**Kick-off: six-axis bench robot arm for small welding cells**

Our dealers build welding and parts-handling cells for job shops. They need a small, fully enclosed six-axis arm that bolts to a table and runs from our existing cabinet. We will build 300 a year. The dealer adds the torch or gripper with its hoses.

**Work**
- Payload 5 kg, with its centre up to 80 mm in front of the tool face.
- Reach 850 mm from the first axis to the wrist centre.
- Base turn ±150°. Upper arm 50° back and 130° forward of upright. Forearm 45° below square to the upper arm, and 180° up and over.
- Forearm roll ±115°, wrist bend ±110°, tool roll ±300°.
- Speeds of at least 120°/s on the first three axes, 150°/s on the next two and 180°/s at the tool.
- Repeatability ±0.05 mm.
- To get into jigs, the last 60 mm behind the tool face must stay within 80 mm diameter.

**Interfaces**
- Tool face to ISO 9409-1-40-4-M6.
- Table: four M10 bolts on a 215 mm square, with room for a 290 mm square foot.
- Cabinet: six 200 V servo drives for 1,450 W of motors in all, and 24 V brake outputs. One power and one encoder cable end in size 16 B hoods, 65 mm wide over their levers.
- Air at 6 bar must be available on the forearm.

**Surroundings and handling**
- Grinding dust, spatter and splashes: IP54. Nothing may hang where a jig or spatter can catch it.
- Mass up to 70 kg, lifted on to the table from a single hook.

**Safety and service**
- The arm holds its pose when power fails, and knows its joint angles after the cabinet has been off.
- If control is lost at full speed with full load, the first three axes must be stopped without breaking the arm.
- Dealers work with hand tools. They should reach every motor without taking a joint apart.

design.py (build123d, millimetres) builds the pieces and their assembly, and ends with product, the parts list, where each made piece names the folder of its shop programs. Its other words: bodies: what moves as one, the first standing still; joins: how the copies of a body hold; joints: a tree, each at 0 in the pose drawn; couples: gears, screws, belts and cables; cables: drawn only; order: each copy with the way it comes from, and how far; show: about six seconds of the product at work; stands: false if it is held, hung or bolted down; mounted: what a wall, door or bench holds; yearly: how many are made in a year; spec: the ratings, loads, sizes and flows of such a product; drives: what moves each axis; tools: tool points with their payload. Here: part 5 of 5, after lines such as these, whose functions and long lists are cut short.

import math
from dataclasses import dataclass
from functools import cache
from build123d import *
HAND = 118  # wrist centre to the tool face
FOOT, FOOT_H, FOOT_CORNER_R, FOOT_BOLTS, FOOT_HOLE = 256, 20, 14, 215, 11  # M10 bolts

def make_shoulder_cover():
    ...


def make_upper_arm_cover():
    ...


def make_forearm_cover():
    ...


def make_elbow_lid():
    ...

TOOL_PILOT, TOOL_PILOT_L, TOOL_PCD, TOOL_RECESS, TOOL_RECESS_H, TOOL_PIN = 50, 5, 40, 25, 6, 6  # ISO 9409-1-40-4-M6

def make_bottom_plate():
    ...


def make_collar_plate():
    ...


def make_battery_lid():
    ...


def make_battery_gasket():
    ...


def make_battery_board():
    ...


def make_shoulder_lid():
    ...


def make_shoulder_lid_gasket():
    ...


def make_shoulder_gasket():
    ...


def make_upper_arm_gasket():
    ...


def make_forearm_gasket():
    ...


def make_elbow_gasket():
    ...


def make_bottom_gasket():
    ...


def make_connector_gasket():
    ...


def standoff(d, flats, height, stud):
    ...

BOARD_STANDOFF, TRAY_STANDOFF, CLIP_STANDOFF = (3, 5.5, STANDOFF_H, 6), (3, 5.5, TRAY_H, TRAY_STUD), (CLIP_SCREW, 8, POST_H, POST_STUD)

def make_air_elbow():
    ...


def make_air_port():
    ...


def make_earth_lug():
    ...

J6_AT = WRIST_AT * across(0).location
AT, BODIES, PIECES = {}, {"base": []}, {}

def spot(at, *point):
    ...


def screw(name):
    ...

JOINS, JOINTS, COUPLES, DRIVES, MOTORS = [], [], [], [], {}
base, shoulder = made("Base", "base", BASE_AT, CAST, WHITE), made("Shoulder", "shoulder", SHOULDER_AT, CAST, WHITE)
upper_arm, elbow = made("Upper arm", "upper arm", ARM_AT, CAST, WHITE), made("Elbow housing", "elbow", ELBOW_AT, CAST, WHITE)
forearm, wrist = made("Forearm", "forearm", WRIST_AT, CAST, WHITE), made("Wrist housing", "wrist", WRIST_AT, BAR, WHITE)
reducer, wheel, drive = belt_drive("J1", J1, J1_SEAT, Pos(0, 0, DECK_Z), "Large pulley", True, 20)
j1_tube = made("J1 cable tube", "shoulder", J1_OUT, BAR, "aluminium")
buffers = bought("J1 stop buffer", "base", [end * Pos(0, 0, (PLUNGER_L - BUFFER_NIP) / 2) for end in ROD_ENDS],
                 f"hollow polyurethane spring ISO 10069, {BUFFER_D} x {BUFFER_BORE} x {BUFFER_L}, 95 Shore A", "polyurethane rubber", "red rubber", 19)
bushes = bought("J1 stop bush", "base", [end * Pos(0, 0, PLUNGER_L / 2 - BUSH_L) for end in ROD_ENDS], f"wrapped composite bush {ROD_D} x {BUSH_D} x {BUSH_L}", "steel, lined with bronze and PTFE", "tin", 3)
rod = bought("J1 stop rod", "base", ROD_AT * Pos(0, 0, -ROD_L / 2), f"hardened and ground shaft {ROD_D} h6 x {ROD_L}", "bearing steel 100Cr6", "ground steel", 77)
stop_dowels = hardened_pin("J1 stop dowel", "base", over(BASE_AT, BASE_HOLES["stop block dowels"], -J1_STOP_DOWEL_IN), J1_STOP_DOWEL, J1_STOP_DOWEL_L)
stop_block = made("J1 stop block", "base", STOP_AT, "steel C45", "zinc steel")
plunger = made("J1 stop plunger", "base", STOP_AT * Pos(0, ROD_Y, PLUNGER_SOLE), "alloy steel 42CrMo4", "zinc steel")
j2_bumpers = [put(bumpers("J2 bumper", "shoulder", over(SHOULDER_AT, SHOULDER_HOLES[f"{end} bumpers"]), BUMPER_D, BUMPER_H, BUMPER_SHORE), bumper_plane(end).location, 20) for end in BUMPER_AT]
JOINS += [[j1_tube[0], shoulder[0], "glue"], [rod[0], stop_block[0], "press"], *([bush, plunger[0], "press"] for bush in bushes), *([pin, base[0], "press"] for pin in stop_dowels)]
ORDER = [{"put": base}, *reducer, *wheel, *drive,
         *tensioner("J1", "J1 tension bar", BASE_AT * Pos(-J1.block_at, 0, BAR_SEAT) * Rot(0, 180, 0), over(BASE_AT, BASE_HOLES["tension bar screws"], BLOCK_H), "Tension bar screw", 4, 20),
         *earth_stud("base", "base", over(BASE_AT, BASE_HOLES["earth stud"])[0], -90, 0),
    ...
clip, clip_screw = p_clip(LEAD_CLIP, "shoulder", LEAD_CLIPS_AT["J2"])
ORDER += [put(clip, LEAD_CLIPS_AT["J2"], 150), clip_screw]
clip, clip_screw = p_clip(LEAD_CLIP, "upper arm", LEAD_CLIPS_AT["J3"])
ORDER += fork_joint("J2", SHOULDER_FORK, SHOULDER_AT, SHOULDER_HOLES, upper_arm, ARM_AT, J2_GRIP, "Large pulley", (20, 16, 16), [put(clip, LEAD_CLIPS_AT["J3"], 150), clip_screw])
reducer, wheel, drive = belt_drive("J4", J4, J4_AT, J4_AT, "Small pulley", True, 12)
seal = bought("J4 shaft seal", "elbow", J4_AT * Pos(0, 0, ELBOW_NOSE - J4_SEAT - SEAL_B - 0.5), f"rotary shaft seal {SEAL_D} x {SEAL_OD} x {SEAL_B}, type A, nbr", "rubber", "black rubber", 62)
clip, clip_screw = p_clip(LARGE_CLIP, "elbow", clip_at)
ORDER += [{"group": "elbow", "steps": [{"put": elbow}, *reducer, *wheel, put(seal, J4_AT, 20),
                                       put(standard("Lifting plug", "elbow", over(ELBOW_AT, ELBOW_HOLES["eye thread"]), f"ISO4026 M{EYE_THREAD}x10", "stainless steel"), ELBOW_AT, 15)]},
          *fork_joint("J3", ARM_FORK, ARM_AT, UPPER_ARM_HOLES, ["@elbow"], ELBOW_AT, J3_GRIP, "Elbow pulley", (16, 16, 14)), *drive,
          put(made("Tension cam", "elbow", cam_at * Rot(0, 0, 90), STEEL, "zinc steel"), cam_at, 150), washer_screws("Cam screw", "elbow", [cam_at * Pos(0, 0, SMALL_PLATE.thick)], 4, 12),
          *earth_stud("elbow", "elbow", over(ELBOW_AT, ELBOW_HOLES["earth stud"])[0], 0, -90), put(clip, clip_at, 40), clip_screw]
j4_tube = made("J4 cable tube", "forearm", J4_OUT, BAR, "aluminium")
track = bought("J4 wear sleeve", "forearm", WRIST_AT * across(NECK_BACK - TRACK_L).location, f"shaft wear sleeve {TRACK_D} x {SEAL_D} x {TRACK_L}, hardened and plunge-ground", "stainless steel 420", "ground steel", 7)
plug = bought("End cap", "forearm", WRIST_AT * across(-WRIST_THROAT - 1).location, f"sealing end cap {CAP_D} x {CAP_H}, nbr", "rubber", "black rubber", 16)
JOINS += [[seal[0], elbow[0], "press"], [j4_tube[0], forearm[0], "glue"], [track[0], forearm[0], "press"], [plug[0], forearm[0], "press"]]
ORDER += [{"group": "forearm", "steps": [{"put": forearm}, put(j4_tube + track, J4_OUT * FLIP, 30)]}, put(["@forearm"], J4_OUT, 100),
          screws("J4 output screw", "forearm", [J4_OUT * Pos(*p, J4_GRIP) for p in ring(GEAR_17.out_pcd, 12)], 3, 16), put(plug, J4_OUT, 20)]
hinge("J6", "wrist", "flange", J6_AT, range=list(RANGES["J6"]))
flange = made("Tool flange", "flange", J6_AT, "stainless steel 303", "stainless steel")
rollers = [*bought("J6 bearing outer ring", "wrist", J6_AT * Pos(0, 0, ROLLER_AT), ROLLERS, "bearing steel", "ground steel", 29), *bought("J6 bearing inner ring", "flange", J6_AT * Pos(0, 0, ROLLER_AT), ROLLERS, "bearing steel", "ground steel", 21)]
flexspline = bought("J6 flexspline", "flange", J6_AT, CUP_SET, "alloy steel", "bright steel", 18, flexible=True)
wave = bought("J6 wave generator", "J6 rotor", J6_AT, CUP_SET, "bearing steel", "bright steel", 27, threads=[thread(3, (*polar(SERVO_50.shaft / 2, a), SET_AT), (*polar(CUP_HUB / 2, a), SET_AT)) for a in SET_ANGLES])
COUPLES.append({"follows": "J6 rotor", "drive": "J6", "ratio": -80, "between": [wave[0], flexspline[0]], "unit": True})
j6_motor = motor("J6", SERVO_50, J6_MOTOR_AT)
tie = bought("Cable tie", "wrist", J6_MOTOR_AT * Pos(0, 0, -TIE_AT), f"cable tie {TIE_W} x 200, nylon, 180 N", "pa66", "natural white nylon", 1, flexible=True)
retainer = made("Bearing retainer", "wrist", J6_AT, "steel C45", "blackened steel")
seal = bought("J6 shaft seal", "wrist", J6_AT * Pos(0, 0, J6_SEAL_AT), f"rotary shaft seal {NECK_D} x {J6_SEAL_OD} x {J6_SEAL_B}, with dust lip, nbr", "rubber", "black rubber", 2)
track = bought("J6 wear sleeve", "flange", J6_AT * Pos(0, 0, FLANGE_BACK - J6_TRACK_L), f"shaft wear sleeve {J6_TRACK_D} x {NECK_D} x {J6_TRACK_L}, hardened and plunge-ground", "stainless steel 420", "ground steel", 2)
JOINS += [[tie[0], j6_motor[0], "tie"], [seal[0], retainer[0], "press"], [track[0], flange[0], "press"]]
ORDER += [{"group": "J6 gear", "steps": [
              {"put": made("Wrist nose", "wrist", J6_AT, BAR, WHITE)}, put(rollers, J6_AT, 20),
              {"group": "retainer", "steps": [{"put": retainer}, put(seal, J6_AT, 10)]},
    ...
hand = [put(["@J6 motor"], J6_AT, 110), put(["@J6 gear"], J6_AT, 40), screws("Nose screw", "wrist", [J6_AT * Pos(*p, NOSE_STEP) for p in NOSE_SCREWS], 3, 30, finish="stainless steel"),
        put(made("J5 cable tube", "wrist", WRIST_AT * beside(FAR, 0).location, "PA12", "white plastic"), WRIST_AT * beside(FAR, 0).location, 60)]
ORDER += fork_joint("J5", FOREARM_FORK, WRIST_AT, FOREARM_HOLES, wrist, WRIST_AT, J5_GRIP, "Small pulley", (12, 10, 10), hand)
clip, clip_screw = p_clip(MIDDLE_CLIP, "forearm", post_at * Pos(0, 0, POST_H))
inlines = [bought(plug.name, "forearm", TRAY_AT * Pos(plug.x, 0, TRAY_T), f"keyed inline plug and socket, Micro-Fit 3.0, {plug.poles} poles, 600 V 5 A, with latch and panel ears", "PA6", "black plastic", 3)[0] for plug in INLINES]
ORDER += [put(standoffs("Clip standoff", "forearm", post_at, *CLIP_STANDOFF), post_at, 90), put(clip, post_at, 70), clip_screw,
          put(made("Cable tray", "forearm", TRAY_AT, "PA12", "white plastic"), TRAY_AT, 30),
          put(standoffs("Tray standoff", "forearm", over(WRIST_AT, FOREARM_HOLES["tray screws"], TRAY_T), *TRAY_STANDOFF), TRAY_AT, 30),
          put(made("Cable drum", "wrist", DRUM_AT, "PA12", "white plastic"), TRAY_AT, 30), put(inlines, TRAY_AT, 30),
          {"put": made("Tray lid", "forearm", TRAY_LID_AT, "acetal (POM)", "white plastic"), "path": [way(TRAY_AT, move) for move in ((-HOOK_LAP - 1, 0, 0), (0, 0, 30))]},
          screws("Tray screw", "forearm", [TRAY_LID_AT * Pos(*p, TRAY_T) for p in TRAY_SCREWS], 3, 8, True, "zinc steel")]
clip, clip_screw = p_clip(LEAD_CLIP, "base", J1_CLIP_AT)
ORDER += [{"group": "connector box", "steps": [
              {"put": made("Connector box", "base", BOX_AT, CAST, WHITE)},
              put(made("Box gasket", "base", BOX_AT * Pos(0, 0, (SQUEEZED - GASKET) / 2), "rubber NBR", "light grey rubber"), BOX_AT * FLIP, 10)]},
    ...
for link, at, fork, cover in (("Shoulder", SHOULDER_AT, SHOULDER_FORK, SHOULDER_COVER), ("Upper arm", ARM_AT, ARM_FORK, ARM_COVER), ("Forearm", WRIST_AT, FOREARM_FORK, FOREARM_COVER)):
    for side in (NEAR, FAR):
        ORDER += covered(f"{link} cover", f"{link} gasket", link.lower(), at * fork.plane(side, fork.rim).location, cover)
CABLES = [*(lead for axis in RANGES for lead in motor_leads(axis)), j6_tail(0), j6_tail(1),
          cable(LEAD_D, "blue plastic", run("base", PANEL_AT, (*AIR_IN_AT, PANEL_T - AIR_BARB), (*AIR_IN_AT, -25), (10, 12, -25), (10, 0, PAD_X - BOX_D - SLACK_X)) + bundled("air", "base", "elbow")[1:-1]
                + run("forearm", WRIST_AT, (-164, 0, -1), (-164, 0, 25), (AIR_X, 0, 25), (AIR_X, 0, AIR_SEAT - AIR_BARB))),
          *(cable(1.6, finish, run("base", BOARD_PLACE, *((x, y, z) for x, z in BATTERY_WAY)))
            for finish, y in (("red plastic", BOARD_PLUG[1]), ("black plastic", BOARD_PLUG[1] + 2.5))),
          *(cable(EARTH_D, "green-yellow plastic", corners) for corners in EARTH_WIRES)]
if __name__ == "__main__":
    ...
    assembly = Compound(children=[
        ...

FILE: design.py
        *[at * make_air_elbow() for at in AT["Air elbow"]],  # Air elbow
        AT["Air port"][0] * make_air_port(),  # Air port-1
        *[at * make_earth_lug() for at in AT["Earth lug"]],  # Earth lug
        *[at * screw("Earth screw") for at in AT["Earth screw"]],  # Earth screw
        *[at * standoff(*BOARD_STANDOFF) for at in AT["Standoff"]],  # Standoff
        AT["Battery board"][0] * make_battery_board(),  # Battery board-1
        *[at * screw("Board screw") for at in AT["Board screw"]],  # Board screw
        AT["Battery gasket"][0] * make_battery_gasket(),  # Battery gasket-1
        AT["Battery lid"][0] * make_battery_lid(),  # Battery lid-1
        AT["Connector gasket"][0] * make_connector_gasket(),  # Connector gasket-1
        *[at * screw("Connector plate screw") for at in AT["Connector plate screw"]],  # Connector plate screw
        AT["Bottom plate"][0] * make_bottom_plate(),  # Bottom plate-1
        AT["Bottom gasket"][0] * make_bottom_gasket(),  # Bottom gasket-1
        *[at * screw("Bottom plate screw") for at in AT["Bottom plate screw"]],  # Bottom plate screw
        AT["Shoulder lid gasket"][0] * make_shoulder_lid_gasket(),  # Shoulder lid gasket-1
        AT["Shoulder lid"][0] * make_shoulder_lid(),  # Shoulder lid-1
        *[at * screw("Lid screw") for at in AT["Lid screw"]],  # Lid screw
        AT["Collar plate"][0] * make_collar_plate(),  # Collar plate-1
        *[at * screw("Collar plate screw") for at in AT["Collar plate screw"]],  # Collar plate screw
        AT["Elbow gasket"][0] * make_elbow_gasket(),  # Elbow gasket-1
        AT["Elbow lid"][0] * make_elbow_lid(),  # Elbow lid-1
        *[at * screw("Cover screw") for at in AT["Cover screw"]],  # Cover screw
        *[at * make_shoulder_gasket() for at in AT["Shoulder gasket"]],  # Shoulder gasket
        *[at * make_shoulder_cover() for at in AT["Shoulder cover"]],  # Shoulder cover
        *[at * make_upper_arm_gasket() for at in AT["Upper arm gasket"]],  # Upper arm gasket
        *[at * make_upper_arm_cover() for at in AT["Upper arm cover"]],  # Upper arm cover
        *[at * make_forearm_gasket() for at in AT["Forearm gasket"]],  # Forearm gasket
        *[at * make_forearm_cover() for at in AT["Forearm cover"]],  # Forearm cover
    ])

product = {
    "name": "Six-axis enclosed robot arm, 5 kg, 850 mm",
    "yearly": 300,
    "pieces": PIECES,
    "bodies": BODIES,
    "joins": JOINS,
    "joints": sorted(JOINTS, key=lambda joint: (len(joint["name"]), joint["name"])),
    "couples": COUPLES,
    "drives": sorted(DRIVES, key=lambda drive: drive["joint"]),
    "tools": [{"on": flange[0], "at": spot(J6_AT, 0, 0, HAND), "payload_kg": 5}],
    "cables": CABLES,
    "order": ORDER,
    "stands": False,
    "mounted": base,
    "show": [
        {"move": {"J1": -110, "J2": 35, "J3": -5, "J5": 60}, "seconds": 1.2},
        {"move": {"J2": 62, "J3": -8, "J5": 36}, "seconds": 0.6},
        {"move": {"J1": -30, "J2": -20, "J3": -25, "J4": 100, "J5": -70, "J6": 180}, "seconds": 1.4},
        {"move": {"J1": 65, "J2": 35, "J3": -5, "J4": 0, "J5": 60, "J6": -90}, "seconds": 1.4},
        {"move": {"J2": 62, "J3": -8, "J5": 36}, "seconds": 0.6},
        {"move": {"J1": 0, "J2": 0, "J3": 0, "J5": 0, "J6": 0}, "seconds": 1}],
    "spec": {"grams": 60000, "volts": 200, "watts": 1450, "ip": 54,
             "flows": [{"of": "air", "bar": 6, "bore": 2.4, **{end: spot(at, 0, 0, 2) for end, at in zip(("in", "out"), AT["Air elbow"] + AT["Air port"])}}],  # for the tool
             "mates": [[flange[0], f"PCD {TOOL_PCD}"], [base[0], f"holes {FOOT_BOLTS}"]],
             "loads": [{"on": flange[0], "newtons": 50, "way": [0, 0, -1], "at": spot(J6_AT, 0, 0, HAND)}]}}
